**Visit note: remote-control chameleon toy**

The customer moulds and assembles plastic toys in its own plant and wants a chameleon for children of 8 and up, 100,000 a year. It buys the 2.4 GHz handset elsewhere; we design the animal and its four small insect discs.

What the child should see:
- It drives forward and back, turns on the spot, and its legs look as if they walk. At least 0.25 m/s on smooth indoor floors.
- The tail wags even when the toy stands still. The eyes roll, the back lights up in colours, and it makes sounds.
- The tongue shoots out, picks up a disc lying on the floor at least 120 mm ahead of the nose, and brings it home. The mouth keeps three caught discs until they are shaken out.

Limits:
- With the tongue in, it goes into a display box of 280 x 120 x 135 mm inside.
- No more than 480 g with its cells.
- Four AAA cells (IEC LR03) in series, 6 V, because the retailer packs them with the toy. 0.7 hours of play on a set.
- EN 71-1 and EN 62115 apply. The cells may be reached only with a tool, and a cell put in backwards must do no harm.
- A child will lean on it: 50 N down on the back.
- A child will also hold the tongue or the wheels while the motors run. Nothing may break or overheat.

Cost: 8 euros at the factory gate, without handset and cells. They said that every extra motor is the first thing their buyer strikes out.

Their plant: moulds with side slides tie up their few larger presses, so they will accept only a handful. The assembly line has screwdrivers and hand presses; nobody there adjusts or shims anything.

**Design reasoning**

**What the disc on the floor asks for**

The hard part is the tongue. It must reach a disc 120 mm ahead of the nose and then vanish into a head about 100 mm long. A stiff rod on a rack would need some 145 mm of stroke, so at rest it would lie through the neck and into the wheel drive. I take lazy tongs instead, because they fold inside the mouth.

Six cells with links of 40 mm between end pins open from a pitch of 7 to 36.8 mm. The slider moves 29.8 mm and the tip six times that, 179 mm. Four cells would save links, but the same travel then needs links of about 56 mm. With their eyes these fold to 61 mm across. In a mouth opening 70 mm wide that leaves too little beside them for the 4.8 mm screw posts that carry the jaw.

A crank of 14.9 mm radius drives the slider through a yoke. I want 0.5 N at the tip, which is 3 N at the slider and 3 x 0.0149 = 0.045 N m on the crank. A 130-size motor gives 0.8 mN m; through 91:1 at 70 % that is 0.051 N m. At 8,000 rpm the crank turns at 88 rpm, so a strike takes 0.7 s.

Stalled, the motor would put 0.22 N m on the crank, and a child will hold the tongue. A slip clutch in the idler gear is set for 0.11 N m, which limits the slider to 7.4 N at mid-stroke. Its two moulded spring pawls need no adjusting.

The mouth slopes down 6 degrees, which leaves the fully stretched tip 25 mm above the floor. Fixed at a steeper slope, the tongue would be driven into every bump by its motor. I let the whole head nod 5.8 degrees on the neck instead, so that it falls by its own weight and yields. A nod motor is what the cost aim forbids, so a cam on the right eye's shaft does it: its radius drops from 7 to 4.3 mm just after full stretch. A mitre gear on the crank gear turns both eyes, and one motor thus works tongue, eyes and nod.

Thirty degrees of crank past full stretch, the sole of the tongue is 4.8 mm above the floor and 137 mm ahead of the nose. Take off 1.3 mm of disc and an estimated 1.7 mm of sag, add the 0.5 mm lip under the magnet, and the magnet has 2.3 mm to bridge.

The magnet is ferrite, 5 x 2 mm, against a steel face on the disc. Neodymium would bridge more, but the disc must come off again, and the tip gets only a sixth of the slider's force. On the way in, a ledge stops the disc at the mouth of a slot 11 mm wide; the 8.1 mm foot runs on and the disc drops into the jaw. A wall across the neck keeps caught discs away from gears and board.

**Wheels that pretend to be legs**

Real walking is too slow. Legs of this size swinging 10 degrees each way gain at most 28 mm a cycle, while a 32 mm wheel rolls 100 mm a turn. So two driven wheels hide behind the front legs, and a pin on each wheel swings the front leg through a slot. A tie rod takes the swing to the rear leg. Diagonal legs are the same moulding, so four legs need two shapes.

Each wheel has its own 130 motor, which gives turning on the spot. Three stages of 10 to 36 teeth make 46.7:1, so the wheel turns at 171 rpm and the toy runs at 0.29 m/s. Rated torque is 0.0008 x 46.7 x 0.7 = 0.026 N m, or 1.6 N of thrust a wheel. At the mass limit, reaching speed in half a second takes 0.48 x 0.57 = 0.27 N plus a little rolling drag. Axles of 2.5 mm steel run in greased ABS bores. The two intermediate gears are identical, so acetal runs on acetal there; grease has to make up for the saved mould.

The tail gets the fourth motor, a small N20 gear motor, since it must wag while the wheels rest. A 6 mm crank, 21 mm ahead of the tail's pivot, swings it 16.6 degrees each way.

**Keeping the rear wheel down**

Head, gearbox and tongue overhang the front wheels, and the third wheel is a castor 89 mm behind them. I make the head's walls 1.4 mm and the body's 1.6, but the tail's 3, and put the speaker in the tail and the cells in the belly. I estimate the centre of mass at 8 mm behind the axle with the tongue out and 12 with it in. That is thin: the castor would lift at about 0.25 g. The controller must therefore ramp every start, stop and reversal over half a second and rest the wheels during a strike.

**Cells, wires and small hands**

The four cells lie side by side in the belly. Beside each plus contact stand shoulders 4.5 mm apart and 0.5 mm proud of it. A cell's nub passes between them; the flat end of a reversed cell cannot. The door hooks in at the front, latches at the back and has a captive screw.

A slide switch cuts the plus lead. The controller is to watch the current of the wheel and tail motors and cut a stalled one after a second. A switch at the slider's home position tells it when the tongue is in; if that stays silent for two seconds, it is to cut the tongue motor. The model's main board is still a bare plate with an aerial: controller, radio, motor bridges and current sensing have to be worked out.

The head's wires cross a notch on top of the neck. The leads from head, body and tail plug into the main board above the cells, with loops long enough to plug in while the belly hangs 50 mm low. Only the two wheel motors share a plug type: swapped, they steer wrongly but harm nothing.

**Making 100,000**

At this volume shells, legs and covers are moulded in ABS, and links, slider and most gears in acetal. The motor pinions, the axle gears and the head's bevel and crank gears are nylon, running against acetal. The back cover is translucent ABS over a board of coloured lamps. The eyes get a pad-printed pupil before they are pressed on. Shells split on the centre plane and draw sideways. I keep slides to the body shells, for the screw holes from below, and the castor fork.

Rivets and knurled shafts are made of cold-heading steel, and contacts are stamped. Each rivet's shoulder lands on the lower link, so setting it cannot pinch the joint, and nobody has to feel for the right play. Motors, speaker, lamps, switches, magnet, plain pins and 2.2 mm tapping screws are bought.

Wheel drive, tongue with head gearbox, and tail are built first. The body halves close round drive, tail, tail motor and back cover; the head halves close round their gearbox and the neck. Jaw and belly go on last from below. For service the belly comes off with four screws.

**The brief, line by line**

- Box: met; about 251 x 104 x 120 mm with the tongue in.
- Mass: met by estimate; 376 g plus 46 g of cells is 422 g.
- Speed: met at rated motor speed, 0.29 m/s against 0.25, but not shown on worn cells. A motor 13 % slower uses up that margin, so the speed at the end of a set has to be worked out from the motor's curve, and the 46.7:1 lowered if it falls short. Turning on the spot: met by the two separate drives.
- Walking legs and wagging tail: met. Lights and sound: not met yet; two three-colour lamps and the speaker have their places and leads, but the circuits that drive them have to be worked out, and the model's boards don't have them. Rolling eyes: met, but only during a strike, which turns them once. On a plain dome nobody would see it, so each eye has a black pupil 10 mm across, printed 7 mm off its centre, which travels round a circle of 14 mm.
- Reach: met, 137 mm at the pick-up point. The catch itself is to be tested, as it hangs on sag, rivet play and a gap of about 2 mm.
- Three discs kept: met by the room in the jaw, where a stack of 3 x 1.3 = 3.9 mm has some 24 mm under the ledge. Wiping them off the magnet and shaking them out are to be tested. The discs are still plain in the model; an insect must be printed round the 12 mm steel face.
- 0.7 hours on four AAA cells: to be tested. Two wheel motors at 0.25 A, the tail at 0.1 and electronics at 0.06 draw 0.66 A, or 0.46 Ah, which is a lot for an AAA cell at that current. So the motors are bought to draw at most 0.15 A at 0.2 mN m, a quarter of their rated torque. That still gives 0.0002 x 46.7 x 0.7 / 0.016 = 0.41 N of thrust a wheel, more than driving asks, and makes 0.46 A, or 0.32 Ah, to which the speaker's draw must be added once its circuit is known.
- Tool for the cells and reversed cells: met by screw and shoulders. The rest of EN 71-1 and EN 62115 is to be tested.
- 50 N on the back: to be tested, for how far the cover and the shells themselves give. On the cover's four feet alone, it would bend each 6 x 1.5 mm tab with 12.5 x 4 / 2.25 = 22 MPa. Pressed over one pair, that doubles and comes close to what ABS bears. The front bump even lies 13.2 mm ahead of the front pair, and the rear pair only 26.5 mm behind that. Pressed there, the front pair would bear 50 x 39.7 / 26.5 = 75 N, and its tabs would break at 37.5 x 4 / 2.25 = 67 MPa. So the cover stands with six level heels on ribs of the body shells, a pair each at its front, middle and rear, and the tabs only hold it down. The ribs are 1.4 mm thick and 7 mm high and bear the heels at most 5 mm from the wall; even one alone would take the 50 N with 50 x 5 / 11.4 = 22 MPa. Pressed at its front tip, 11.5 mm ahead of the ribs, the cover pulls up on the front feet with 50 x 11.5 / 16.5 = 35 N, which is 31 MPa in each tab.
- Held tongue or wheels: not met yet for the tongue; the wheels are to be tested, and so is the clutch's slip torque. Near either end of its stroke, the same torque pushes a held tongue harder. A finger between the links would feel that too, so a spring between yoke and tongue must cap the force at every crank angle; its strength and travel have to be worked out, and it takes room in the head. The model below still lacks this spring and all the circuits on its boards, and both hold up its release.
- 100,000 a year with few slides and no adjusting: met; only the two body shells and the castor fork need slides, and pressed parts go to stops.
- 8 euros: not costed; mouldings, bought parts and assembly time have to be priced before release. Driving eyes and nod from the tongue motor, and the legs from the wheels, serves it.

design.py (build123d, millimetres) builds the pieces and their assembly, and ends with product, the parts list, where each made piece names the folder of its shop programs. Part 1 of 4:

FILE: design.py
"""Remote-control chameleon with a lazy-tongs tongue. X runs back from the nose, and its left side is -Y."""
import math
from functools import cache
from itertools import accumulate

from build123d import *


# ---------------------------------------------------------------- mouldings and screws
WALL, RIB = 1.6, 1.4  # shell wall, rib at its free edge
DRAFT, LEAST_DRAFT, SHUT_DRAFT = 0.7, 0.55, 3  # degrees on ribs and bosses, on long posts and bores, and on edges along which steel shuts on steel
CORNER, ROOT_R = 0.8, 0.5  # radii in the inside corners of walls, and at the roots of ribs and bosses
GAP, END_PLAY = 0.3, 0.12  # between mouldings that pass each other, and at each end of a gear
PILOT, CLEAR, WELL, BOSS = 1.7, 2.4, 4.6, 4.4  # for tapping screws of 2.2: pilot, clearance, head well, boss
SCREW_D, SHORT_SCREW, SCREW, LONG_SCREW, LID_SCREW = 2.2, 5, 6.5, 9.5, 16
WASHER_D, WASHER_SCREW = 6.4, 5  # washer-head screw that keeps a turning piece on its peg
PEG, PEG_BORE = 4.4, 4.8  # moulded pivot and its bearing
PIN, PIN_PRESS, PIN_SLIP, PIN_RUN = 2, 1.98, 2.05, 2.08  # steel pins and motor shafts, and their holes; knurls stand 0.2 over the size and are drawn plain
SHAFT, SHAFT_PRESS, SHAFT_RUN, SHAFT_CHAMFER = 2.5, 2.47, 2.6, 0.3  # knurled axles and eye shafts, and their holes
TAB_W, TAB_T, TAB_IN = 6, 1.5, 4  # flat tab that a shell's socket takes
LEAD, SPIGOT, DOWEL, DOWEL_L = 0.5, 1, 2.6, 3  # lead-in of a socket; how far a screw post enters its well; locating pin of a shell
GATE_PAD, GATE_PAD_D = (2.9, 0), 1.8  # how far and which way from the sleeve's middle
SCREW_SEAT = SPIGOT + WALL
SIDE = Plane.XZ  # sketch plane of the left shells: x, z, and height toward -Y

# ---------------------------------------------------------------- gears
MODULE, SHIFT, BACKLASH = 0.5, 0.35, 0.05  # the contact ratio is 1.4, and 1.2 with the play of the bearings taken up
PINION, WHEEL_TEETH, CRANK_TEETH, BEVEL_PINION, BEVEL_WHEEL = 10, 36, 76, 12, 40
MITRE_TEETH, MITRE_MODULE, BEVEL_HUB = 18, 0.75, 1.8
MITRE_TOE, MITRE_HEEL, BEVEL_TOE, BEVEL_HEEL = 4.6, 8.2, 7.4, 10.5  # from the apex to where the teeth begin and end
WHEEL_FACE, PINION_FACE, GEAR_STEP = 2.4, 3.2, 2.9
STAGE = MODULE * (PINION + WHEEL_TEETH) / 2
CRANK_STAGE = MODULE * (PINION + CRANK_TEETH) / 2
MOTOR_D, MOTOR_FLATS, MOTOR_L, MOTOR_NOSE, MOTOR_TAIL, MOTOR_SHAFT = 20, 15, 25, 6, 10, 9.5  # 130-size motor
MOTOR_TAGS = [(x, MOTOR_FLATS / 2 + 2, 2 - MOTOR_L) for x in (-3, 3)]


def toward(point, length, angle):
    return point[0] + length * math.cos(math.radians(angle)), point[1] + length * math.sin(math.radians(angle))


# ---------------------------------------------------------------- tongue, in the mouth's frame: origin on its axis, between the two layers of links
ROOT, TONGUE_SLOPE = (62, 0, 53), 6
MOUTH = Plane(ROOT).rotated((0, -TONGUE_SLOPE, 0))
LINK_L, LINK_W, LINK_T, LINK_EYE, LINK_GAP = 40, 4, 3.4, 5.2, 0.03
CELLS, PITCH_OUT, PITCH_IN = 6, 36.8, 7
ROOT_PIN = 4  # the fixed pin of the tongs lies so far back that the magnet comes in well past the stopped disc
RIVET_D, LINK_RUN, RIVET_PLAY = 2.6, 2.68, 2 * LINK_GAP  # a rivet's shoulder, the hole that turns on it, and the play at each face
RIVET_HEAD, RIVET_HOLLOW, CLINCH, CLINCH_WELL = (3.8, 0.9), 1.4, (2.9, 0.3), (3.4, 0.6)  # the hollow end is rolled over in a well of the lower link
TAKE_UP = (LINK_RUN - RIVET_D) / 2  # the running holes lie so far off their pins, so that the play costs no stroke when the tongs are drawn in
LINK_KEY = (10, 1.4, 0.6)  # dimple under an upper link, which lets it into the riveting nest one way only: where, how wide, how deep
LINK_ANGLE = math.degrees(math.acos(PITCH_OUT / LINK_L))
LINK_SPREAD = LINK_L / 2 * math.sin(math.radians(LINK_ANGLE))
LINK_TOP, LINK_WEB = LINK_GAP + LINK_T, LINK_T - CLINCH_WELL[1]
TIP_D, TIP_SHIFT, TIP_WEB, FOOT_D, SOLE_Z = 9.6, 0.7, 1.6, 8.1, -5.1
MAGNET_D, MAGNET_T, MAGNET_LIP = 5, 2, (0.5, 0.5)  # ferrite magnet, weak enough to be wiped off the disc, and the staked lip over it: how wide, how deep
DISC_D, DISC_T, DISC_BEVEL, DISC_FACE_D, DISC_FACE_T = 21, 1.3, (3, 0.5), 12, 0.25
CAUGHT, CAUGHT_AT = 3, (-12.4, 0, -30.4)  # the other discs of the set of four lie caught in the bottom of the jaw
LEDGE = [(-17.5, 0), (-17.5, 20), (-19.5, 27), (-23, 27), (-42, 21), (-53, 14.5), (-53, 0)]  # under the folded links
LEDGE_Z, LEDGE_RAMP, LEDGE_SLOT = -3.6, (3.5, 1.3), 11  # its top, the run and drop of its ramps, the slot for the tongue's foot
STRIP_X, STRIP_Z, BAY_R = -46, -9.5, DISC_D / 2 + 1  # the mouth of that slot stops the disc
STRIP_TRAVEL = math.sqrt(DISC_D ** 2 - LEDGE_SLOT ** 2) / 2 - STRIP_X + ROOT_PIN - CELLS * PITCH_IN

# ---------------------------------------------------------------- head gearbox, in the mouth's frame
TRAY_Z, TRAY_TOP, SHAFT_Z, LID_Z = 5.3, 6.8, 20.5, 28.1  # floor, its top, the split with the level shafts, the lid's ceiling
LID_TOP = LID_Z + TAB_T
CRANK_X, CRANK_R, CRANK_PIN, CRANK_Z = -6, (PITCH_OUT - PITCH_IN) / 2, 3.8, 9.3
CRANK_SEAT, CRANK_SLEEVE = CRANK_Z + 1.9, 7.1
YOKE_X = CRANK_X - CRANK_R + PITCH_OUT - ROOT_PIN  # from the slider's pin back to its cross slot
YOKE_W, YOKE_HALF, SLIDER_TOP, KEEL_W, KEEL_L = 10.2, CRANK_R + 3.4, 8.8, 6.2, 14
POST_D, POST_PRESS, POST_RUN, POST_HEAD, POST_TOP, POST_BOSS = 4, 3.97, 4.08, (6.4, 1.2), LID_TOP + 8.5, 8  # steel post of the crank gear
RIVET_WELL, SLIDER_RIVET_Z = 4.2, 7.4
IDLER_ANGLE = -72.5
HEAD_IDLER = toward((CRANK_X, 0), CRANK_STAGE, IDLER_ANGLE)
HEAD_BEVEL = toward(HEAD_IDLER, STAGE, 0)
IDLER_Z, BEVEL_DISH, BEVEL_BACK, HEAD_PIN_Z, HEAD_PIN_L = CRANK_Z - 0.2, 3.4, 5.1, 6.6, 18
CLUTCH_Z, CLUTCH_DEPTH, CLUTCH_WEB, CLUTCH_BORE, NOTCHES = IDLER_Z + 3, 1.9, 1, 6.4, 12  # the idler's wheel is a notched cup over its pinion's pawls
PAWL_R, PAWL_T, PAWL_SWEEP, PAWL_NOSE, PAWL_BITE = 5.25, 1.4, 95, 0.9, 0.45
CLUTCH_SLIP = 0.11  # N m on the crank at which the pawls let go: twice the rated torque, half the motor's stall
HEAD_MOTOR_Y, MOTOR_PLAY = HEAD_BEVEL[1] + 14.6, 0.2
CASE = [(-28, -21.4), (-11, -21.4), (-11, -32.8), (23.8, -32.8), (23.8, 21.4), (-28, 21.4)]
CASE_ROOT_R = 0.6  # at the foot of its wall, clear of the yoke
LID_SCREWS, LID_BOSS, LID_SPIGOT = [(-29.4, 12), (21.2, -30.2), (20.4, 23.2)], 5.6, 3.6
CASE_TABS = [(-20.7, 31), (6, 35)]  # x, and y of the socket's mouth
JAW_SCREW, JAW_SEAT, JAW_POST = (-20.7, 27), -6, (BOSS + 0.4, LEDGE_Z - 0.8)  # the posts end in the ledge, which the jaw clamps
HOME_AT, HOME_SIZE, HOME_PRESS = (15.4, 12.5, (TRAY_TOP + SLIDER_TOP) / 2), (2.8, 6, 4.5), 1.8  # detector switch: its face, level with the yoke; its body; how far it is pressed

# ---------------------------------------------------------------- head
EYE_YAW, EYE_FLOOR, EYE_D, EYE_H, EYE_RING, EYE_HOLE = 21, 40.6, 38, 8.4, 45.5, 10
EYE_SOCKET, EYE_GAP = 39.6, 0.9  # inside the ring, and behind the dome's rim, which runs clear with the play of its shaft taken up
EYE_LAND, EYE_SPHERE = 0.6, (EYE_D ** 2 / 4 + EYE_H ** 2) / (2 * EYE_H)
EYE_RIM = EYE_FLOOR + EYE_LAND + EYE_GAP
EYE_SHAFT, EYE_BEARING, EYE_HANGER = (3.85, 48.85), 27, 11.3  # from the crank's axis; the shaft bottoms in the eye
HEAD_WALL = 1.4  # light, as the head overhangs the wheels
NAPE, NAPE_CHAMFER = (91, 66, 13), 0.8  # a point on the inner edge of the neck's opening (x, z, y), which is blunted
HEAD_SCREWS, HEAD_DOWELS = [(13, 66), (68, 90)], [(41, 104), (93, 109)]
NOD_AT, NOD, TRUNNION_L, TRUNNION_RUN = (75, 49), 5.8, 8.3, PEG + 0.2  # the head nods on two trunnions of the neck
ARM_Y, ARM_NOSE = (29, 32), 1.7  # it rests by its cam on the ball nose of an arm of the right shell
CAM_R, CAM_LOW, CAM_SCOOP, CAM_ANGLE, CAM_W = 7, 4.3, 14, 47, 4  # a scoop in the cam lets it down just after full stretch
CAM_AT = sum(ARM_Y) / 2 / math.cos(math.radians(EYE_YAW))
CAM_HUB = EYE_BEARING + RIB + GAP - CAM_AT
HORNS = [((27, 91.5), -14, 7, 11.5), ((41.3, 98), -16, 10, 13.8)]  # foot, lean, radius, height
# Round the head from the chin: outline on the centre plane (x, z), how wide it stays, foot of crest or roof (x, y, z), brow or cheek edge (x, y, z).
SKULL = [
    (58, 30, 10, (58, 24, 30.9), (58, 43.5, 31.7)), (49, 33.7, 10, (49.5, 24, 34.5), (50, 41.5, 35.2)),
    (41, 40.2, 10, (41.5, 23, 41), (42, 38.8, 41.7)), (29, 45.2, 10, (29.3, 21, 45.9), (29.7, 34, 46.5)),
    (16, 50.4, 9, (16.5, 18, 51), (17.7, 28.8, 51.6)), (5.5, 54.4, 8, (7, 15, 55), (11, 23.5, 55.3)),
    (0.5, 57.3, 8, (3.2, 14, 58), (8.5, 21.5, 59)), (-1, 62, 8, (2, 14, 62.5), (8, 22, 63.5)),
    (0.8, 68.5, 8, (3.5, 15, 68.5), (9, 23, 68.5)), (7, 76.5, 9, (8.5, 17, 76), (12.5, 26, 75.5)),
    (14.5, 84.4, 10, (15, 20, 83.7), (16.7, 29, 82.8)), (22, 90.7, 10, (22.3, 21, 90), (23, 31.3, 89.2)),
    (32, 96.2, 10, (32, 22, 95.6), (31.5, 34.5, 95)), (42, 99.8, 10, (42, 22, 99), (41, 37.5, 98.3)),
    (52, 101.8, 9, (51.5, 20, 100.8), (50.5, 39.5, 99.7)), (58, 105, 7, (57.5, 15, 101), (57, 40.5, 98.9)),
    (65, 110.5, 9, (65, 13, 101), (64, 41, 96.8)), (75, 116.5, 11, (73.5, 12, 99.5), (71.5, 41.5, 93.3)),
    (86, 119.6, 11, (82, 12, 96.5), (78.5, 41.5, 89.6)), (96, 117.3, 10.5, (89.3, 12, 93), (85, 41, 86)),
    (102, 113, 9.5, (93.5, 13, 90.5), (89.5, 40.5, 83)), (102, 107.5, 6, (95, 12, 86), (91.3, 40.5, 79.7)),
    (99.4, 96, 4.5, (94.5, 14, 79.5), (91.2, 41.5, 75.5)), (96.2, 80, 6, (93, 21, 72), (90.3, 43, 69.5)),
    (93.2, 66, 10, (91.2, 24, 64), (89, 44, 62)), (87.7, 55, 10, (86.2, 24, 54.8), (84.8, 44.5, 54.5)),
    (83, 46, 10, (82, 24, 46.3), (80.9, 45, 46.7)), (78.5, 37.5, 10, (77.5, 24, 38.2), (76.5, 45, 39)),
    (69, 31.7, 10, (68.6, 24, 32.6), (68, 45, 33.4))]
MOUTH_PLAN = [(3.5, 0), (6.5, 12), (12, 21), (20, 27.3), (30, 32), (35, 33.7), (40, 34.9), (92, 34.9)]  # opening under the head: x, half width
MOUTH_SIDE = [(0, 15), (0, 59), (30, 50.5), (70, 40.3), (95, 40.3), (95, 15)]
JAW = [(18, 0, 3.7), (17, 21, 3.8), (12.5, 31.3, 3.9), (3, 34.2, 3.9), (-11, 34.5, 3.7), (-27, 32.9, 3.3), (-41, 28.9, 2.7), (-52.5, 21.3, 2.3), (-60.5, 11, 2.1), (-63.6, 0, 2)]  # x, y, fullness
JAW_TOP, JAW_DEPTH, JAW_CROWN = 2, 34.8, (-11, 0)
JAW_LIP = [(-6, 35.8), (14.5, 40.7), (32, 47.2), (70, 39.5), (95, 39.5)]

# ---------------------------------------------------------------- body
# Round the body from the belly: outline on the centre plane (x, z) and fullness (2 is an ellipse).
TRUNK = [(140, 9.5, 5), (120, 9.7, 4.6), (103, 11.5, 3.6), (91, 15.6, 2.8), (81, 21.8, 2.2), (70.5, 30.5, 1.9), (67, 42, 1.8), (70, 52, 1.8), (80, 59.5, 1.8),
         (94.5, 67.5, 1.9), (107, 76, 2), (121, 83.8, 2.1), (133, 88, 2.1), (146, 89, 2.1), (160, 86.8, 2.1), (173, 82.5, 2.1), (183, 77.3, 2.1), (192, 70.2, 2.1),
         (199, 62.3, 2.1), (204, 52.5, 2.2), (205.3, 41, 2.3), (203.3, 30, 2.4), (198, 22, 2.7), (189, 14.5, 3.2), (176, 10.3, 4.2), (160, 9.5, 5)]
TRUNK_CROWN, TRUNK_HALF = (140, 46), 47
COLLAR_T = 1.8
COLLAR = [(60, 8), (60, 78), (93, 78), (96, 68), (98.8, 63), (99.2, 57.8), (94, 51), (90.6, 44), (89.7, 34.7), (82.5, 36.7), (79.5, 30.8), (82, 25.5), (80, 8)]
NECK_MOUTH = [(35, 15), (35, 75), (89.2, 75), (89.2, 61.8), (86.4, 57.6), (72.7, 57.6), (72.7, 15)]
THROAT_X = 74  # back of the wall across the neck, which keeps caught discs out of the body
NECK_NOTCH_AT, NECK_SLOPE = (85, 60), 30  # a notch square to the top of the neck blunts the edges where that mouth breaks through
NECK_NOTCH = [(-7, 2), (-5, -6), (-1.5, -13.5), (1.5, -13.5), (5, -6), (5.6, 2)]
SEAM_X, SEAM_CHEST, SEAM_Z, SEAM_REAR = 86.5, 28, 19.5, 26  # between the shells and the chassis
SEAM = [(SEAM_X - 1.2, 0), (SEAM_X, 20.5), (93.6, SEAM_CHEST), (98, SEAM_CHEST), (101, SEAM_Z), (170, SEAM_Z), (176, SEAM_REAR), (215, SEAM_REAR), (215, 0)]
BODY_SCREWS, BODY_DOWELS = [(82, 52), (189.5, 57.5)], [(82, 28.5)]
CHASSIS_SCREWS = [(130, 33.5, SEAM_Z), (180.3, 26.4, SEAM_REAR)]
COVER = [(100.5, 0), (102, 9), (105.5, 19), (110.5, 24.5), (116, 22.5), (121, 15), (128.5, 11), (135.5, 16), (142, 22), (147, 18.5), (151, 12), (158, 11.5), (163.5, 15),
         (169, 17.5), (173, 14), (177, 10), (184, 9.5), (191, 7.5), (195, 0)]  # wavy edge of the back cover: x, half width
COVER_LOW, COVER_GATE = 61.5, (192.8, 64.3)  # the end of a pip under its rear tip takes the gate
BUMPS = [((115.3, 79), -10, 8, 11), ((140, 88), 0, 7.8, 8.6), ((164.8, 84.5), 10, 7.8, 8.6), ((186.3, 73.7), 12, 6.3, 8.2)]
COVER_FEET, FOOT_Z, FOOT_Y = (128.5, 155), 76, (9.6, 14.5)  # feet that the shells trap: x, underside, ankle and socket
ANKLE_W = TAB_W + 0.6
COVER_RESTS = [(112, 24.9, 66.5), (142.8, 22.1, 80.8), (187, 9.3, 69.7)]  # heels of the cover, which stand on ribs of the shells: x, y of the rim there, z
HEEL_W, REST_IN, REST_H = 3, 2.5, 7  # width of a heel, how far a rib reaches in under the rim, and its height
LAMP_POSTS, LAMP_Z, LAMP_BOARD = (127, 153), 75, (34, 15)
LAMP_HOLES, LAMP_LEADS_X, LAMP_LEADS_PITCH = [(x - sum(LAMP_POSTS) / 2, 0) for x in LAMP_POSTS], 7.6, 3.6
LAMP_X, LAMP_SIZE = (-7, 2), (5, 1.6)  # places of the lamps along their board; their width and height

# ---------------------------------------------------------------- wheels and their gearbox
AXLE, TYRE_D, TYRE_W, TRACK_IN, RIM_D, TREADS = (107, 16), 32, 7.5, 31.5, 27, 44
HUB_D, HUB_IN, TROUGH_R, ARCH_Y, ARCH_R = 6.4, 29, 11.6, 28.4, 17.6
TYRE_STRETCH = 0.7  # the tyre's bore is so much under the rim
AXLE_SPAN = (13.6, 37.6)
SECOND_GEAR = toward(AXLE, STAGE, 90)
FIRST_ANGLE, MOTOR_LEAN, MOTOR_FAN = 53, 50, 46
FIRST_GEAR = toward(SECOND_GEAR, STAGE, FIRST_ANGLE)
MOTOR_AT = {side: toward(FIRST_GEAR, STAGE, MOTOR_LEAN - side * MOTOR_FAN) for side in (-1, 1)}
PLATE_Y = MOTOR_L / 2 + 0.1
PLATE_OUT, GEAR_Y, COVER_Y, GEAR_PIN_L = PLATE_Y + WALL, 14.8, 26.5, 50
GEARBOX = [(104.8, 11.5), (111.5, 11.5), (118.3, 24), (133.5, 31), (133.2, 56.9), (108.5, 56.9), (95.3, 45), (95.3, 25)]
GEARBOX_SCREWS = [(101.5, 42), (126.3, 50.3)]
SLIM_BOSS = 3.9  # the second gear's spacer, which the first gear's teeth run past

# ---------------------------------------------------------------- legs, drawn from the hip
HIPS, HIP_Z, LEG_Y, LEG_H, LEG_CROWN = (117, 165), 44, 40.2, 11.8, (-6, -21)
LEG = [(-4, -39.3, 2.4), (-12, -37.7, 2.4), (-19, -34, 2.2), (-22, -27, 2), (-21.3, -19, 2), (-18.3, -11, 2.1), (-12.7, -1.5, 2.3), (-6.7, 4.8, 2.6), (0, 7, 2.8),
       (5, 4.8, 2.7), (7.6, -2, 2.4), (8, -13, 2.1), (8.3, -25, 2), (7.5, -34, 2.2), (3, -38.8, 2.4)]
TOES = [((-19.5, -28.3), -94, 7.3, 12.3), ((3, -33.8), 145, 7, 8.8)]
POCKET = [(0, 9), (6, 7.3), (9.6, 1), (11.5, -10), (13.1, -22), (14.4, -38), (-8, -46), (-30.5, -38), (-27.2, -22), (-22, -10), (-15.5, 0), (-8, 6.5)]
POCKET_Y, PEG_END, ROD_DROP, ROD_EYE, ROD_W = LEG_Y - GAP, 34.8, 8.5, 7.6, 4
STEP_R, STEP_PIN, STEP_PIN_H = 5.2, 4, 4  # pin on the wheel that swings the front leg
STEP_L = math.dist((HIPS[0], HIP_Z), AXLE)
STEP_ANGLE = math.degrees(math.atan2(AXLE[1] - HIP_Z, AXLE[0] - HIPS[0]))
SLOT_START = STEP_L - STEP_R - 2  # from the hip to the centre of the round end of the pin's slot
LEG_SWING = math.degrees(math.asin(STEP_R / STEP_L))

# ---------------------------------------------------------------- belly
BELLY_Z, DOOR_X, DOOR_W, DOOR_SCREW, DOOR_EAR = 9, (119, 175), 50, (179.5, 16), 8.6
LATCH_X, LATCH_Y, LATCH_W, NOTCH_W = (174.4, 178.9), -16, 9.6, 5.6  # the door's spring latch, and the notch for a fingernail behind it
LATCH_T, LATCH_BEND, LATCH_BARB, NOTCH_Z = 1.1, (176.35, 21.2, 1.75), 0.55, 14  # its barb catches on the notch's roof
LATCH_CATCH = NOTCH_Z + RIB + 0.1
BAY_X, BAY_Z, BAY_ROOF, BAY_EDGE = (121.5, 172.5), BELLY_Z + WALL, 21.7, 1.2
CELL_D, CELL_L, CELL_PITCH, CELL_Z = 10.3, 44.3, 11.3, 16.1  # AAA cell, IEC LR03
CELL_Y = [CELL_PITCH * (k - 1.5) for k in range(4)]
DOOR_TAB_W, DOOR_HOLE, DOOR_NECK = 7, 1.9, 1.6  # the screw's neck turns in a hole that its thread cannot fall through
STRIP, CONTACT_Z, CONTACT_FOOT, CONTACT_EDGE, TAG_W, TAG_H = 0.3, 12.4, 1.5, 0.8, 1.6, 14  # contact plates, clear of the door's tabs
PIP_D, PIP_H, BARB, BARB_Z = 2.8, 0.75, 0.2, (6.5, 7.9)  # their embossed pips, and the barbs that bite into the ribs
CONTACT_H, CONTACT_SLOT, TAG_Y = BAY_ROOF - CONTACT_Z, 0.5, (CELL_Y[0], CELL_Y[3])
GUARD_GAP, GUARD = 4.5, STRIP + PIP_H + 0.5  # shoulders 0.5 proud of each plus pip let only a cell's nub reach it
SPRING_D, SPRING_WIRE, SPRING_COILS, SPRING_FREE, CELL_STOP = 5.5, 0.5, 3, 9, 4.3  # 6 N on each minus pole; ribs stop the cell before it is solid
SPRING_L = BAY_X[1] - BAY_X[0] - 2 * STRIP - PIP_H - CELL_L
RECESS, RECESS_Z = [(132, -28), (139.5, -38), (150.5, -38), (157, -28)], 16.2
SWITCH_AT, SWITCH_Z, SWITCH_EARS, SWITCH_TRAVEL, KNOB = (144.5, -32.5), 22.5, 15, 3, (6, 5.4)
STEM, STEM_PRESS = 3, 2.88  # square stem of the SS12F15 switch, and the floor of its drafted socket
BOARD_AT, BOARD_SIZE, BOARD_T, BOARD_SCREWS = (150, 0, 29), (28, 56), 1.2, [(-10, 20), (10, -20)]
SOCKETS = {"left motor": (-11, 11.5), "head": (-11, 0), "right motor": (-11, -11.5), "tail motor": (-11, -19.1), "lamps": (11, 13.1), "speaker": (11, 4.8), "battery": (10.3, -10.5)}
# Pins and pitch of their plugs: Molex PicoBlade 1.25, JST ZH 1.5 and JST PH 2. Only the wheel motors, which have one pin-out, take the same plug.
PLUGS = {"left motor": (2, 1.25), "right motor": (2, 1.25), "tail motor": (3, 1.25), "head": (4, 1.25), "lamps": (5, 1.25), "speaker": (2, 1.5), "battery": (2, 2)}
BOARD_CORNER, BOARD_RESTS = 1.5, [(-8, -20.8), (8, 20.8)]
AERIAL_AT, AERIAL_D, AERIAL_HOLE, AERIAL_L, AERIAL_TAIL = (-5, 25.8), 0.8, 1.15, 31, 2  # the tail goes through the board
LOOP_Z, LOOP_R, LOOP_RUN, FENCE = 44, 4, 16, (165.2, 26, 45)  # service loops of the leads, and the wall that keeps them off the tail crank
CASTOR_X, CASTOR_TRAIL, CASTOR_D, CASTOR_W, CASTOR_WEB, CASTOR_WELL, CASTOR_ROOF = 190.6, 5, 18, 4.6, 1.8, 28.6, 22.1
FORK_D, FORK_LOW, FORK_TOP, FORK_CEILING, FORK_SLOPE, CASTOR_PIN_L = 14.6, 5, CASTOR_ROOF - 0.6, CASTOR_D + 0.6, (6.5, 13), 12
THRUST_D, SWIVEL_TOP, PIVOT_HEAD = 4.2, 28.4, (4.2, 0.8)  # only a small collar and a steel pivot rub, so that the trail swings the fork
THRUST_Z, PIVOT_TOP = CASTOR_ROOF - END_PLAY, SWIVEL_TOP + END_PLAY + PIVOT_HEAD[1]

# ---------------------------------------------------------------- tail
# From the root round the curl: outer edge (x, z), inner edge (x, z), half thickness, fullness.
TAIL = [((189, 24.2), (189, 51.5), 12.3, 3.4), ((198, 24.3), (197, 51.5), 12.5, 3.4), ((206.5, 24.6), (204, 51.6), 12.8, 3.2), ((217.5, 26.5), (211, 53.3), 13.3, 2.8),
        ((229.8, 33.1), (216.5, 57.3), 13.5, 2.5), ((240.9, 44.1), (220.5, 62.5), 13.3, 2.4), ((247.8, 58.4), (223, 68), 13, 2.4), ((250.2, 74), (224.5, 74), 12.8, 2.4),
        ((248.3, 87.9), (224.5, 78.5), 12.8, 2.4), ((241, 99.2), (223.5, 81.5), 12.8, 2.4), ((231, 104.5), (222, 83), 12.8, 2.4), ((219, 104.6), (220.3, 83.5), 12.6, 2.4),
        ((208.5, 97.3), (218.8, 82.8), 11.3, 2.3), ((205.5, 86), (218, 81), 7.5, 2)]
BALL_AT, BALL_R, BALL_HALF = (220.5, 81), 19.6, 17.2
TAIL_X, TAIL_ROOT, TAIL_Z, TAIL_HEEL, TAIL_STEP, TAIL_GAP_Y, TAIL_PIN = 197, 191, (30.1, 51.5), 206, 1, 15.8, 4
TAIL_WALL = 3  # keeps the weight behind the axle with the tongue out
TAIL_SCREWS, TAIL_DOWELS, TAIL_LEAD_Z, TAIL_LEAD_D = [(211, 91), (198.4, 39.5)], [(240, 66)], 45.3, 4
GRILLE_AT, GRILLE_PITCH, GRILLE_HOLE = (227.7, 80.7), 3.5, 1.8
SPEAKER_AT, SPEAKER_D, SPEAKER_Y = (224.5, 81), 27, 5.8
TAIL_MOTOR_X, TAIL_MOTOR_Z, N20_SIZE = 176, 48, (10, 12, 24)  # N20 gear motor
TAIL_CRANK_R, TAIL_CRANK_PIN, TAIL_CRANK_Z, FORK_Z = 6, 4, 37.2, (33.5, 36.7)


# ================================================================ plain features
def side_at(x, z, h=0):
    return Vector(x, -h, z)


def rod(start, end, d):
    start, end = Vector(start), Vector(end)
    return Solid.make_cylinder(d / 2, (end - start).length, Plane(start, z_dir=end - start))


def peg(root, tip, d, draft=DRAFT):
    """A boss or a cored hole, d across at its tip and wider toward its root."""
    root, tip = Vector(root), Vector(tip)
    length = (tip - root).length
    return Solid.make_cone(d / 2 + length * math.tan(math.radians(draft)), d / 2, length, Plane(root, z_dir=tip - root))


def bore(mouth, end, d):
    """A deep cored hole, d across at half its depth."""
    return peg(mouth, end, d - math.dist(tuple(mouth), tuple(end)) * math.tan(math.radians(LEAST_DRAFT)), LEAST_DRAFT)


def funnel(mouth, way, d, lead=LEAD):
    """The lead-in of a hole of d that runs along way."""
    return peg(mouth, Vector(mouth) + Vector(way) * (lead + 0.2), d - 0.4, 45)


def pointed(root, tip, d, draft=DRAFT):
    """A peg with a lead-in."""
    neck = Vector(tip) + (Vector(root) - Vector(tip)).normalized() * 2 * LEAD
    return peg(root, neck, d, draft) + peg(neck, tip, d - 2 * LEAD, math.degrees(math.atan(0.5)))


def grown(points, by):
    """The corners of an outline, moved outward."""
    p = [Vector(q[0], q[1]) for q in points]
    turn = math.copysign(1, sum(a.cross(b).Z for a, b in zip(p, p[1:] + p[:1])))
    normals = [(b - a).normalized().cross(Vector(0, 0, turn)) for a, b in zip(p, p[1:] + p[:1])]
    return [q + (a + b) * (by / (1 + a.dot(b))) for q, a, b in zip(p, normals[-1:] + normals, normals)]


def prism(plane, points, start, end, draft=0.0):
    """An outline at height start, drawn to height end; a positive draft narrows it on the way."""
    low = [Vector(p[0], p[1], start) if isinstance(p, tuple) else p + Vector(0, 0, start) for p in points]
    if not draft:
        return plane * Solid.extrude(Face(Wire.make_polygon(low)), (0, 0, end - start))
    high = [p + Vector(0, 0, end) for p in grown([tuple(p) for p in low], -abs(end - start) * math.tan(math.radians(draft)))]
    sides = [(low[k - 1], low[k], high[k], high[k - 1]) for k in range(len(low))]
    return plane * Solid(Shell([Face(Wire.make_polygon(corners)) for corners in (low, high, *sides)])).fix()


def box(plane, u, v, start, end, draft=0.0):
    return prism(plane, [(u[0], v[0]), (u[1], v[0]), (u[1], v[1]), (u[0], v[1])], start, end, draft)


def upright(solid):
    """The edges of a solid that rise along Z."""
    return solid.edges().filter_by(GeomType.LINE).filter_by(lambda edge: abs((edge % 0).Z) > 0.9)


def footed(feature, floor, r=ROOT_R):
    """A wall, rib or boss with a radius at its root; it stands on the plane floor, on the side that this faces."""
    plate = box(floor, about(0, 600), about(0, 600), 0, -1)
    joined = plate + feature
    roots = joined.edges().filter_by(lambda edge: all(abs(floor.to_local_coords(edge @ t).Z) < 0.001 for t in (0, 0.5, 1)) and edge.length < 500)
    return joined.fillet(r, roots) - plate


def cored(room, features, r=ROOT_R):
    """The left half of a shell's hollow, less the features that stand in it, each with a radius at its root."""
    for feature in features:
        rest = room - feature
        room = rest.fillet(r, [edge for edge in new_edges(room, feature, combined=rest) if (edge @ 0.5).Y < -0.01])
    return room


def about(middle, size):
    return middle - size / 2, middle + size / 2


def both_sides(points):
    """A half outline from the centre line back to it, with its mirror image."""
    return [*points, *((p[0], -p[1], *p[2:]) for p in points[-2:0:-1])]


def socket(plane, w, t, depth):
    """A sleeve for a flat tab, from its flared mouth on the plane to the shell's wall."""
    sleeve = box(plane, about(0, w + 2 * RIB), about(0, t + 2 * RIB), 0, depth, -DRAFT) - box(plane, about(0, w + 0.12), about(0, t + 0.12), 0, depth + 1, DRAFT)
    return sleeve - box(plane, about(0, w + 2 * LEAD), about(0, t + 2 * LEAD), 0, 1, 30)


def screw_posts(places, depth):
    """Left shell: the posts that the cross screws go into."""
    return [peg(side_at(*p, depth), side_at(*p), BOSS, LEAST_DRAFT) for p in places]


def spigots(places):
    """The tapered ends of those posts, which enter the wells and centre the shells."""
    return [peg(side_at(*p), side_at(*p, -SPIGOT), BOSS - 0.6, 15) for p in places]


def screw_pilots(places):
    return [bore(side_at(*p, -SPIGOT), side_at(*p, SCREW - 1), PILOT) for p in places]


def screw_wells(places, depth, wall=0.0):
    """Right shell: the wells that the cross screws lie in, with wall added round them."""
    return [peg(side_at(*p, depth), side_at(*p, SCREW_SEAT * (1 - wall / RIB)), WELL + 2 * wall, LEAST_DRAFT) for p in places]


def screw_holes(places, depth):
    seats = [peg(side_at(*p), side_at(*p, SPIGOT), BOSS - 0.54, 15) for p in places]
    return [*screw_wells(places, depth), *seats, *(rod(side_at(*p, -1), side_at(*p, SCREW_SEAT + 1), CLEAR) for p in places)]


def gate_pad(dowel):
    """A lobe on a right shell's first sleeve takes the gate, where nothing of the left shell lies against it."""
    return toward(dowel, *GATE_PAD)


def dowel_posts(places, depth, side):
    """Between the screws: plain posts in the left shell, sleeves in the right."""
    if side < 0:
        return [peg(side_at(*p, depth), side_at(*p), DOWEL + 0.6) for p in places]
    sleeves = [peg(side_at(*p, depth), side_at(*p), DOWEL + 2.4) - peg(side_at(*p), side_at(*p, DOWEL_L + 2), DOWEL) for p in places]
    return [sleeves[0] + peg(side_at(*gate_pad(places[0]), depth), side_at(*gate_pad(places[0])), GATE_PAD_D), *sleeves[1:]]


def dowels(places):
    return [pointed(side_at(*p), side_at(*p, -DOWEL_L), DOWEL - 0.05) for p in places]


# ================================================================ sculpted surfaces
def inset(rings, wall, cap):
    """Rings of points, moved inward square to their surface; the first stays on the parting, the last parallel to the cap."""
    moved, last = [], len(rings) - 1
    for k, ring in enumerate(rings):
        moved.append([])
        for i, p in enumerate(ring):
            along = (ring[(i + 1) % len(ring)] - p).normalized() + (p - ring[i - 1]).normalized()
            legs = [(rings[j + 1][i] - rings[j][i]).normalized() for j in (max(k - 1, 0), min(k, last - 1))]
            a, b = (along.cross(leg).normalized() for leg in legs)
            q = p + (-cap if k == last else (a + b) / (1 + a.dot(b))) * wall
            moved[-1].append(q if k else Vector(q.X, q.Y, 0))
    return moved


def lofted(rings):
    steps = [sum((ring[(i + 1) % len(ring)] - ring[i]).length for ring in rings) ** 0.75 for i in range(len(rings[0]))]
    return Solid.make_loft([Wire([Edge.make_spline(ring, periodic=True, parameters=[0, *accumulate(steps)])]) for ring in rings])


def pillow(outline, crown, height, wall=0.0, draft=2.0, count=12):
    """A dome on a clockwise outline of (u, v, fullness), highest over crown."""
    rings = []
    for k in range(count + 1):
        rise = math.sin(math.radians(87) * k / count)
        spokes = [(Vector(u - crown[0], v - crown[1]), n) for u, v, n in outline]
        lean = rise * height * math.tan(math.radians(draft))
        rings.append([Vector(*crown, height * rise) + out * math.sqrt(1 - rise ** n) * (1 - lean / out.length) for out, n in spokes])
    return lofted(inset(rings, wall, Vector(0, 0, 1)) if wall else rings)


def horn(foot, lean, r, h, wall=0.0, flare=0.13):
    """The left half of a horn, bump or toe."""
    r, h, root = r - wall, h - wall, -5 - wall
    flank = Edge.make_spline([(r - root * flare, 0, root), (r, 0, 0), (r * 0.83, 0, h * 0.5), (r * 0.5, 0, h * 0.86), (0, 0, h)], [(-flare, 0, 1), (-1, 0, 0)])
    section = Face(Wire([flank, Edge.make_line((0, 0, h), (0, 0, root)), Edge.make_line((0, 0, root), flank @ 0)]))
    return Pos(foot[0], 0, foot[1]) * Rot(0, lean, 0) * Solid.revolve(section, 180, Axis((0, 0, 0), (0, 0, -1)))


def bumps(wall=0.0):
    return [horn(*bump, wall, flare=0.27) for bump in BUMPS]


def eye_axis(side):
    """From where the eye's axis meets the crank's, outward; x points down."""
    out = MOUTH.y_dir * side * math.cos(math.radians(EYE_YAW)) - MOUTH.x_dir * math.sin(math.radians(EYE_YAW))
    return Plane(MOUTH.from_local_coords((CRANK_X, 0, SHAFT_Z)), x_dir=-MOUTH.z_dir, z_dir=out)


@cache
def skull(wall=0.0):
    """The left half of the head: fair lines run from the centre outline over roof and brow into the eye's socket."""
    floor = eye_axis(-1).offset(EYE_FLOOR)
    centre = SIDE.to_local_coords(floor.origin)
    axis = SIDE.to_local_coords(floor.origin + floor.z_dir) - centre
    lines = []
    for (x, z, full, foot, brow), inward in zip(SKULL, grown([row[:2] for row in SKULL], -1)):
        rim, foot, brow = Vector(x, z), Vector(foot[0], foot[2], foot[1]), Vector(brow[0], brow[2], brow[1])
        out = brow - centre - axis * (brow - centre).dot(axis)
        socket_edge = centre + out.normalized() * min(out.length - 5, 16 + 0.25 * out.length)
        lines.append([rim, rim + (inward - rim).normalized() * full * 0.045 + Vector(0, 0, full), foot, brow, socket_edge, centre + out.normalized() * 13])
    net = [list(ring) for ring in zip(*lines)]
    faired, count = [], 24
    for rim, top, foot, brow, edge, hub in zip(*(inset(net, wall, axis) if wall else net)):
        poles = [rim, (rim + top) / 2, top, top, foot, foot, foot, (foot + brow) / 2, brow * 0.85 + foot * 0.15, brow, brow, brow, brow, edge, edge, edge, (edge + hub) / 2, hub]
        n = len(poles) - 1
        faired.append([sum((p * (math.comb(n, j) * t ** j * (1 - t) ** (n - j)) for j, p in enumerate(poles)), Vector()) for t in (k / count for k in range(count + 1))])
    rings = [list(ring) for ring in zip(*faired)]
    return SIDE * lofted(rings)


@cache
def trunk(wall=0.0):
    """The left half of body and neck."""
    return SIDE * pillow(TRUNK, TRUNK_CROWN, TRUNK_HALF, wall)


@cache
def bowl(wall=0.0):
    """The jaw, in the mouth's frame."""
    return Pos(0, 0, JAW_TOP) * Rot(180, 0, 0) * pillow(both_sides(JAW)[::-1], JAW_CROWN, JAW_DEPTH, wall, 1.2)


@cache
def thigh(wall=0.0):
    return SIDE * pillow(LEG, LEG_CROWN, LEG_H, wall, count=8)


@cache
def ball(wall=0.0):
    return SIDE * pillow([(*toward(BALL_AT, BALL_R, -36 * k - 30), 2) for k in range(10)], BALL_AT, BALL_HALF, wall, count=8)


@cache
def curl(wall=0.0):
    """The left half of the tail's tube, lofted through arches."""
    arches, up = [], Vector(0, 0, 1)
    for outer, inner, height, n in TAIL:
        a, b = Vector(outer), Vector(inner)
        way, half, h, points = (b - a).normalized(), (b - a).length / 2 - wall, height - wall, []
        for k in range(13):
            c, s = math.cos(math.pi * k / 12), math.sin(math.pi * k / 12) * (k < 12)
            r = (abs(c) ** n + s ** n) ** (-1 / n)
            points.append((a + b) / 2 - way * (half - 0.05 * h * r * s) * r * c + up * h * r * s)
        arch = Edge.make_spline(points, [way * 0.06 + up, way * 0.06 - up], parameters=list(range(13)))
        arches.append(Wire([arch, Edge.make_line(points[-1], points[0])]))
    return SIDE * Solid.make_loft(arches)


# ================================================================ teeth
def tooth_outline(teeth, flank):
    """flank: three (radius, half angle) from root to tip; the first tooth lies on +X."""
    edges = []
    for k in range(teeth):
        rise, fall = ([toward((0, 0), r, 360 * k / teeth + way * half) for r, half in flank] for way in (-1, 1))
        edges += [Edge.make_three_point_arc(*rise), Edge.make_line(rise[2], fall[2]), Edge.make_three_point_arc(*fall[::-1]),
                  Edge.make_line(fall[0], toward((0, 0), flank[0][0], 360 * (k + 1) / teeth - flank[0][1]))]
    return Wire(edges)


def involute(teeth, module, shift, addendum=1.0):
    """(radius, half angle of the tooth) at root, middle and tip, for 20 degrees of pressure angle."""
    pitch, angle = module * teeth / 2, math.radians(20)
    base, roll = pitch * math.cos(angle), lambda a: math.tan(a) - a
    at_pitch = (module * (math.pi / 2 + 2 * shift * math.tan(angle)) - BACKLASH) / (2 * pitch)
    radii = [pitch + module * (shift + h) for h in (-1.25, -0.1, addendum)]
    return [(r, math.degrees(at_pitch + roll(angle) - roll(math.acos(min(base / r, 1))))) for r in radii]


def spur(teeth):
    flank = involute(teeth, MODULE, SHIFT, 0.95) if teeth == PINION else involute(teeth, MODULE, -SHIFT)
    return Face(tooth_outline(teeth, flank))


def bevel(teeth, mate, module, toe, heel):
    """Straight bevel teeth that run toward the origin, from toe to heel below it."""
    cone = math.atan2(teeth, mate)
    length, virtual = module * math.hypot(teeth, mate) / 2, teeth / math.cos(cone)
    flank = [(math.tan(cone + math.atan((r - module * virtual / 2) / length)), (half - math.degrees(0.04 / r)) / math.cos(cone)) for r, half in involute(virtual, module, 0, 0.9)]
    return Solid.make_loft([Pos(0, 0, -h) * tooth_outline(teeth, [(h * slope, half) for slope, half in flank]) for h in (toe, heel)], ruled=True)


def meshed(phase, teeth, line, mate):
    """The angle at which a spur gear stands in mesh with one at phase; line points from that one to it."""
    return line + 180 + 180 / mate - (phase - line) * teeth / mate


# ================================================================ head
def eye_ring():
    """The bead round the eye; its flanks lie back far enough to draw along Y."""
    inner, outer = EYE_SOCKET / 2, EYE_RING / 2
    bead = Edge.make_spline([(inner - 0.4, 0, -0.2), (inner + 1.5, 0, 1.5), (outer, 0, -0.1), (outer + 0.9, 0, -1.6)], [(1, 0, 1.7), (1, 0, -1.7)])
    section = Face(Wire([bead, *Wire.make_polygon([bead @ 1, (inner - 0.4, 0, -1.6), bead @ 0], close=False).edges()]))
    return eye_axis(-1).offset(EYE_FLOOR) * Solid.revolve(section, 360, Axis.Z)


def mouth_window(grow=0.0):
    plan = [(x, -y) for x, y in MOUTH_PLAN] + [(MOUTH_PLAN[-1][0], 5), (MOUTH_PLAN[0][0], 5)]
    return prism(Plane.XY, grown(plan, grow), 10, 70) & prism(SIDE, grown(MOUTH_SIDE, grow), -6, 50, DRAFT)


def neck_gap(grow=0.0):
    """What the neck takes out of the left half of the head, with room to nod."""
    return Pos(-0.8, 0, 0) * trunk(-COLLAR_T - GAP - grow)


def head_shell(side):
    with BuildPart() as room:
        add([skull(HEAD_WALL), *(horn(*h, HEAD_WALL) for h in HORNS)])
        mouths = [Plane(MOUTH.from_local_coords((x, -y, TRAY_Z + TAB_T / 2)), x_dir=MOUTH.x_dir, z_dir=(0, -1, 0)) for x, y in CASE_TABS]
        add([socket(plane, TAB_W, TAB_T, 14) for plane in mouths], mode=Mode.SUBTRACT)  # for the gearbox
        mouth = side_at(*NOD_AT, ARM_Y[1] + GAP)
        bearing = peg(side_at(*NOD_AT, 47), mouth, TRUNNION_RUN + 2 * RIB) - bore(mouth, side_at(*NOD_AT, ARM_Y[1] + TRUNNION_L + 2), TRUNNION_RUN)
        add([bearing - funnel(mouth, (0, -1, 0), TRUNNION_RUN, GAP), *dowel_posts(HEAD_DOWELS, 14, side)], mode=Mode.SUBTRACT)
        add(screw_posts(HEAD_SCREWS, 46) if side < 0 else screw_wells(HEAD_SCREWS, 47, RIB), mode=Mode.SUBTRACT)
    with BuildPart() as shell:
        add([skull(), eye_ring(), *(horn(*h) for h in HORNS)])
        add(room.part, mode=Mode.SUBTRACT)
        add(mouth_window(), mode=Mode.SUBTRACT)
        add(neck_gap(), mode=Mode.SUBTRACT)
        chamfer(shell.edges().sort_by_distance(side_at(*NAPE))[0], NAPE_CHAMFER)
        if side < 0:
            add([*spigots(HEAD_SCREWS), *dowels(HEAD_DOWELS)])
        eye = eye_axis(-1).offset(EYE_FLOOR - WALL / 2).origin
        add(rod(eye + Vector(0, 5, 0), eye - Vector(0, 5, 0), EYE_HOLE), mode=Mode.SUBTRACT)
        add(screw_pilots(HEAD_SCREWS) if side < 0 else screw_holes(HEAD_SCREWS, 48), mode=Mode.SUBTRACT)
        if side > 0:
            mirror(about=SIDE, mode=Mode.REPLACE)
    return shell.part


def make_head_left():
    return head_shell(-1)


def make_head_right():
    return head_shell(1)


def above_lip():
    return MOUTH.location.inverse() * prism(SIDE, [*JAW_LIP, (JAW_LIP[-1][0], 90), (JAW_LIP[0][0], 90)], -70, 70)


def jaw_wells(wall=0.0):
    return [peg((JAW_SCREW[0], y, -JAW_DEPTH), (JAW_SCREW[0], y, JAW_SEAT - WALL * (1 - wall / RIB)), WELL - 0.2 + 2 * wall) for y in (-JAW_SCREW[1], JAW_SCREW[1])]


def neck_room(grow=0.0):
    """What the neck takes out of the nodding jaw, in the mouth's frame."""
    half = trunk(-COLLAR_T - GAP - grow)
    return MOUTH.location.inverse() * half.fuse(half.mirror(SIDE)).rotate(Axis(side_at(*NOD_AT), (0, 1, 0)), NOD + 1)


def make_jaw():
    with BuildPart() as room:
        add(bowl(HEAD_WALL))
        add(jaw_wells(RIB), mode=Mode.SUBTRACT)
    with BuildPart() as jaw:
        add(bowl())
        add(room.part, mode=Mode.SUBTRACT)
        add(above_lip(), mode=Mode.SUBTRACT)
        add(neck_room(), mode=Mode.SUBTRACT)
        add(jaw_wells(), mode=Mode.SUBTRACT)
        with Locations([(JAW_SCREW[0], y, JAW_SEAT) for y in (-JAW_SCREW[1], JAW_SCREW[1])]):
            Hole(CLEAR / 2, 3)
    return jaw.part

def make_mouth_ledge():
    """Lifts the folding links, so that the disc comes in over the lip, and wipes the disc off the magnet into the jaw."""
    (run, drop), ears = LEDGE_RAMP, [(JAW_SCREW[0], y) for y in (-JAW_SCREW[1], JAW_SCREW[1])]
    bay_x, back, front = STRIP_X - math.sqrt(BAY_R ** 2 - LEDGE_SLOT ** 2 / 4), LEDGE[0][0], LEDGE[-1][0]
    with BuildPart() as ledge:
        with BuildSketch(Plane.XY.offset(JAW_SEAT)):
            Polygon(*both_sides(LEDGE), align=None)
            with Locations(ears):
                Circle(JAW_POST[0] / 2 + 1.3)
            with Locations((bay_x, 0)):
                Circle(BAY_R, mode=Mode.SUBTRACT)
                SlotCenterToCenter(2 * (ROOT_PIN - CELLS * PITCH_IN - bay_x), LEDGE_SLOT, mode=Mode.SUBTRACT)
            with Locations(ears):
                Circle(CLEAR / 2, mode=Mode.SUBTRACT)
        extrude(amount=LEDGE_Z - JAW_SEAT)
        add([box(Plane.XY, (STRIP_X + 0.1, STRIP_X + 8), about(y, RIB), STRIP_Z, JAW_SEAT, -DRAFT) for y in about(0, LEDGE_SLOT + RIB + 0.3)])
        add(peg((bay_x, 0, LEDGE_Z), (bay_x, 0, LEDGE_Z - drop), 2 * BAY_R - 0.4, math.degrees(math.atan2(run, drop))), mode=Mode.SUBTRACT)
        add([prism(SIDE, [(x + way * run, LEDGE_Z), (x - way * 0.1, LEDGE_Z), (x - way * 0.1, LEDGE_Z - drop)], -23, 23) for x, way in ((front, 1), (back, -1))], mode=Mode.SUBTRACT)
        add([peg((*p, LEDGE_Z), (*p, JAW_POST[1]), JAW_POST[0] + 0.1, 10) for p in ears], mode=Mode.SUBTRACT)
    return ledge.part


def make_nod_cam():
    """On the right eye's shaft, with +X down; its hub runs against the shaft's bearing."""
    with BuildPart() as cam:
        with BuildSketch(Plane.XY.offset(-CAM_W / 2)) as profile:
            Circle(CAM_R)
            with Locations(toward((0, 0), CAM_LOW + CAM_SCOOP, -CAM_ANGLE)):
                Circle(CAM_SCOOP, mode=Mode.SUBTRACT)
            fillet(profile.vertices().filter_by(lambda v: v.Y < -0.1), 0.5)
        extrude(amount=CAM_W, taper=LEAST_DRAFT)
        add(rod((0, 0, -CAM_W / 2), (0, 0, CAM_HUB), 5.4))
        add([rod((0, 0, CAM_HUB), (0, 0, CAM_W), SHAFT_PRESS), funnel((0, 0, CAM_HUB), (0, 0, 1), SHAFT_PRESS, GAP)], mode=Mode.SUBTRACT)
    return cam.part


def make_eye():
    """A dome from z = 0 up, with a short straight rim below it and a hub for the knurled shaft. Its black pupil, 10 across, is pad-printed 7 off the axis."""
    hub_end = -2.1
    with BuildPart() as room:
        with Locations((0, 0, EYE_H - EYE_SPHERE)):
            Sphere(EYE_SPHERE - WALL)
        add(peg((0, 0, EYE_H), (0, 0, hub_end), 5.2) - rod((0, 0, hub_end), (0, 0, EYE_H), SHAFT_PRESS), mode=Mode.SUBTRACT)
    with BuildPart() as eye:
        with Locations((0, 0, EYE_H - EYE_SPHERE)):
            Sphere(EYE_SPHERE)
        split(bisect_by=Plane.XY)
        add(rod((0, 0, 0), (0, 0, -EYE_LAND), EYE_D))
        add(peg((0, 0, EYE_H - 1), (0, 0, hub_end), 5.2))
        add(room.part, mode=Mode.SUBTRACT)
        chamfer(eye.edges().group_by(Axis.Z)[0].sort_by(SortBy.RADIUS)[0], 0.3)
    return eye.part


def knurled_shaft(length, d=SHAFT):
    with BuildPart() as shaft:
        Cylinder(d / 2, length, align=(Align.CENTER, Align.CENTER, Align.MIN))
        chamfer(shaft.edges().filter_by(GeomType.CIRCLE), SHAFT_CHAMFER)
    return shaft.part


def make_eye_shaft():
    return knurled_shaft(EYE_SHAFT[1] - EYE_SHAFT[0])


# ================================================================ head gearbox
def eye_plane(side):
    """In the mouth's frame, from the crank's axis at z = 0: x runs out along the eye's shaft."""
    return Plane((CRANK_X, 0, 0), x_dir=(*toward((0, 0), 1, side * (90 + EYE_YAW)), 0), z_dir=(0, 0, 1))


def case_wall(root, rim):
    """The wall that tray and lid have in common, with the outer bearings of the eye shafts and two ribs that take the motor's thrust."""
    floor = Plane((0, 0, root), z_dir=(0, 0, rim - root))
    outside, inside = prism(Plane.XY, CASE, rim, root, -DRAFT), prism(Plane.XY, grown(CASE, -RIB), rim, root, DRAFT)
    wall = footed(outside.fillet(CORNER + RIB, upright(outside)) - inside.fillet(CORNER, upright(inside)), floor, CASE_ROOT_R)
    bearings = [footed(box(eye_plane(side), (EYE_BEARING, EYE_BEARING + RIB), about(0, 6.4), rim, root, -DRAFT), floor) for side in (-1, 1)]
    back, wall_y, ramp = HEAD_MOTOR_Y + MOTOR_L + MOTOR_PLAY, CASE[4][1] - 1, rim + math.copysign(1.5, root - rim)
    profile = prism(Plane.YZ, [(wall_y, rim), (back + LEAD, rim), (back, ramp), (back - 0.15, root), (wall_y, root)], -30, 30)
    ribs = [profile & box(Plane.XY, about(x, 1.2), (back - 1, wall_y + 1), rim, root, -DRAFT) for x in about(HEAD_BEVEL[0], MOTOR_TAIL + 4)]
    return [wall, *bearings, *ribs]


def case_bores():
    """Seats of the eye shafts and of the motor's rear boss, on the split."""
    eyes = [rod(eye_plane(side).from_local_coords((EYE_SHAFT[0], 0, SHAFT_Z)), eye_plane(side).from_local_coords((EYE_FLOOR, 0, SHAFT_Z)), SHAFT_RUN) for side in (-1, 1)]
    back = HEAD_MOTOR_Y + MOTOR_L
    return [*eyes, rod((HEAD_BEVEL[0], back - 1, SHAFT_Z), (HEAD_BEVEL[0], back + 3, SHAFT_Z), MOTOR_TAIL + 0.1)]


def case_plate():
    """The outline under the walls, bearings and screw bosses."""
    with BuildSketch() as plate:
        Polygon(*grown(CASE, CASE_ROOT_R + GAP), align=None)
        fillet(plate.vertices(), CORNER + RIB)
        for side in (-1, 1):
            with Locations(eye_plane(side).location * Pos(EYE_BEARING - 3, 0)):
                Rectangle(10.4, 8)
        with Locations(LID_SCREWS):
            Circle(LID_BOSS / 2 + ROOT_R + GAP)
    return plate.sketch


def make_gear_tray():
    guide_end, guide_back, floor = ROOT_PIN - PITCH_OUT - KEEL_L - GAP, ROOT_PIN - PITCH_IN + KEEL_W / 2 + 0.5, Plane.XY.offset(TRAY_TOP)
    pin_bosses = (HEAD_IDLER, IDLER_Z - END_PLAY), (HEAD_BEVEL, SHAFT_Z - BEVEL_BACK - PINION_FACE - END_PLAY)
    with BuildPart() as tray:
        with BuildSketch(Plane.XY.offset(TRAY_Z)):
            add(case_plate())
            with Locations(((guide_end + CASE[0][0]) / 2 - 1, 0)):
                RectangleRounded(CASE[0][0] - guide_end + 4, KEEL_W + 7, 2.5)
            for x, y in CASE_TABS:
                with Locations((x, 0)):
                    Rectangle(TAB_W + 5, 2 * y)
                    Rectangle(TAB_W, 2 * (y + TAB_IN))
        extrude(amount=TAB_T)
        add(case_wall(TRAY_TOP, SHAFT_Z))
        add(box(Plane.XY, (CASE[0][0] - 1, CASE[0][0] + 3), about(0, KEEL_W + 2), TRAY_TOP, SHAFT_Z + 1, -DRAFT), mode=Mode.SUBTRACT)  # gate for the slider
        add([footed(peg((*p, TRAY_TOP), (*p, SHAFT_Z), LID_BOSS), floor) + peg((*p, SHAFT_Z), (*p, SHAFT_Z + 1.5), LID_SPIGOT, 2) for p in LID_SCREWS])
        add([peg((*p, TRAY_TOP), (*p, top), BOSS - 0.2) for p, top in pin_bosses])
        motor_bed, (x, y, z), (high, wide, deep) = SHAFT_Z - MOTOR_FLATS / 2 - 0.1, HOME_AT, HOME_SIZE
        add(footed(box(Plane.XY, (x + 1, CASE[3][0] - 1), about(-1, RIB), motor_bed, TRAY_TOP, -DRAFT), floor))
        # Guides for the ends of the yoke: with the keel they keep the slider from cocking
        add([box(Plane.XY, (CASE[0][0] + 1, HOME_AT[0] - 1.5), about(side * (YOKE_HALF + 0.2 + RIB / 2), RIB), SLIDER_TOP, TRAY_TOP, -DRAFT) for side in (-1, 1)])
        # Pocket that the home switch is pressed into
        add(box(Plane.XY, (x - 1, x + deep + 1.3), about(y, wide + 2.6), TRAY_TOP, TRAY_TOP + 2.4) - box(Plane.XY, (x - 2, x + deep + 2), about(y, 3.6), 0, 20))
        add(box(Plane.XY, (x + 0.03, x + deep - 0.03), about(y, wide - 0.06), z - high / 2, TRAY_TOP + 3), mode=Mode.SUBTRACT)
        add(box(Plane.XY, (x + deep + 0.5, CASE[3][0] - 2), about(y, 3.4), 0, TRAY_TOP), mode=Mode.SUBTRACT)  # way out for its leads
        add([peg((JAW_SCREW[0], y, TRAY_Z), (JAW_SCREW[0], y, JAW_POST[1]), JAW_POST[0]) for y in (-JAW_SCREW[1], JAW_SCREW[1])])
        add(rod((ROOT_PIN, 0, TRAY_Z), (ROOT_PIN, 0, LINK_TOP + RIVET_PLAY), KEEL_W))  # seat of the root links
        with BuildSketch(Plane.XY.offset(TRAY_Z)):
            with Locations(((guide_end + guide_back) / 2, 0)):
                SlotOverall(guide_back - guide_end, KEEL_W + GAP)
            with Locations((ROOT_PIN, 0)):
                Circle(RIVET_WELL / 2)
        extrude(amount=TAB_T, mode=Mode.SUBTRACT)
        holes = [rod((ROOT_PIN, 0, 0), (ROOT_PIN, 0, TRAY_TOP), LINK_RUN), *case_bores()]
        holes += [bore((*p, SHAFT_Z + 1.5), (*p, SHAFT_Z - 7.5), PILOT) for p in LID_SCREWS]
        holes += [rod((*p, SHAFT_Z), (*p, HEAD_PIN_Z - 0.2), PIN_SLIP) for p in (HEAD_IDLER, HEAD_BEVEL)]
        holes += [funnel((*p, top), (0, 0, -1), PIN_SLIP, GAP) for p, top in pin_bosses]
        holes += [bore((JAW_SCREW[0], y, JAW_POST[1]), (JAW_SCREW[0], y, JAW_SEAT + LONG_SCREW), PILOT) for y in (-JAW_SCREW[1], JAW_SCREW[1])]
        add(holes, mode=Mode.SUBTRACT)
    return tray.part
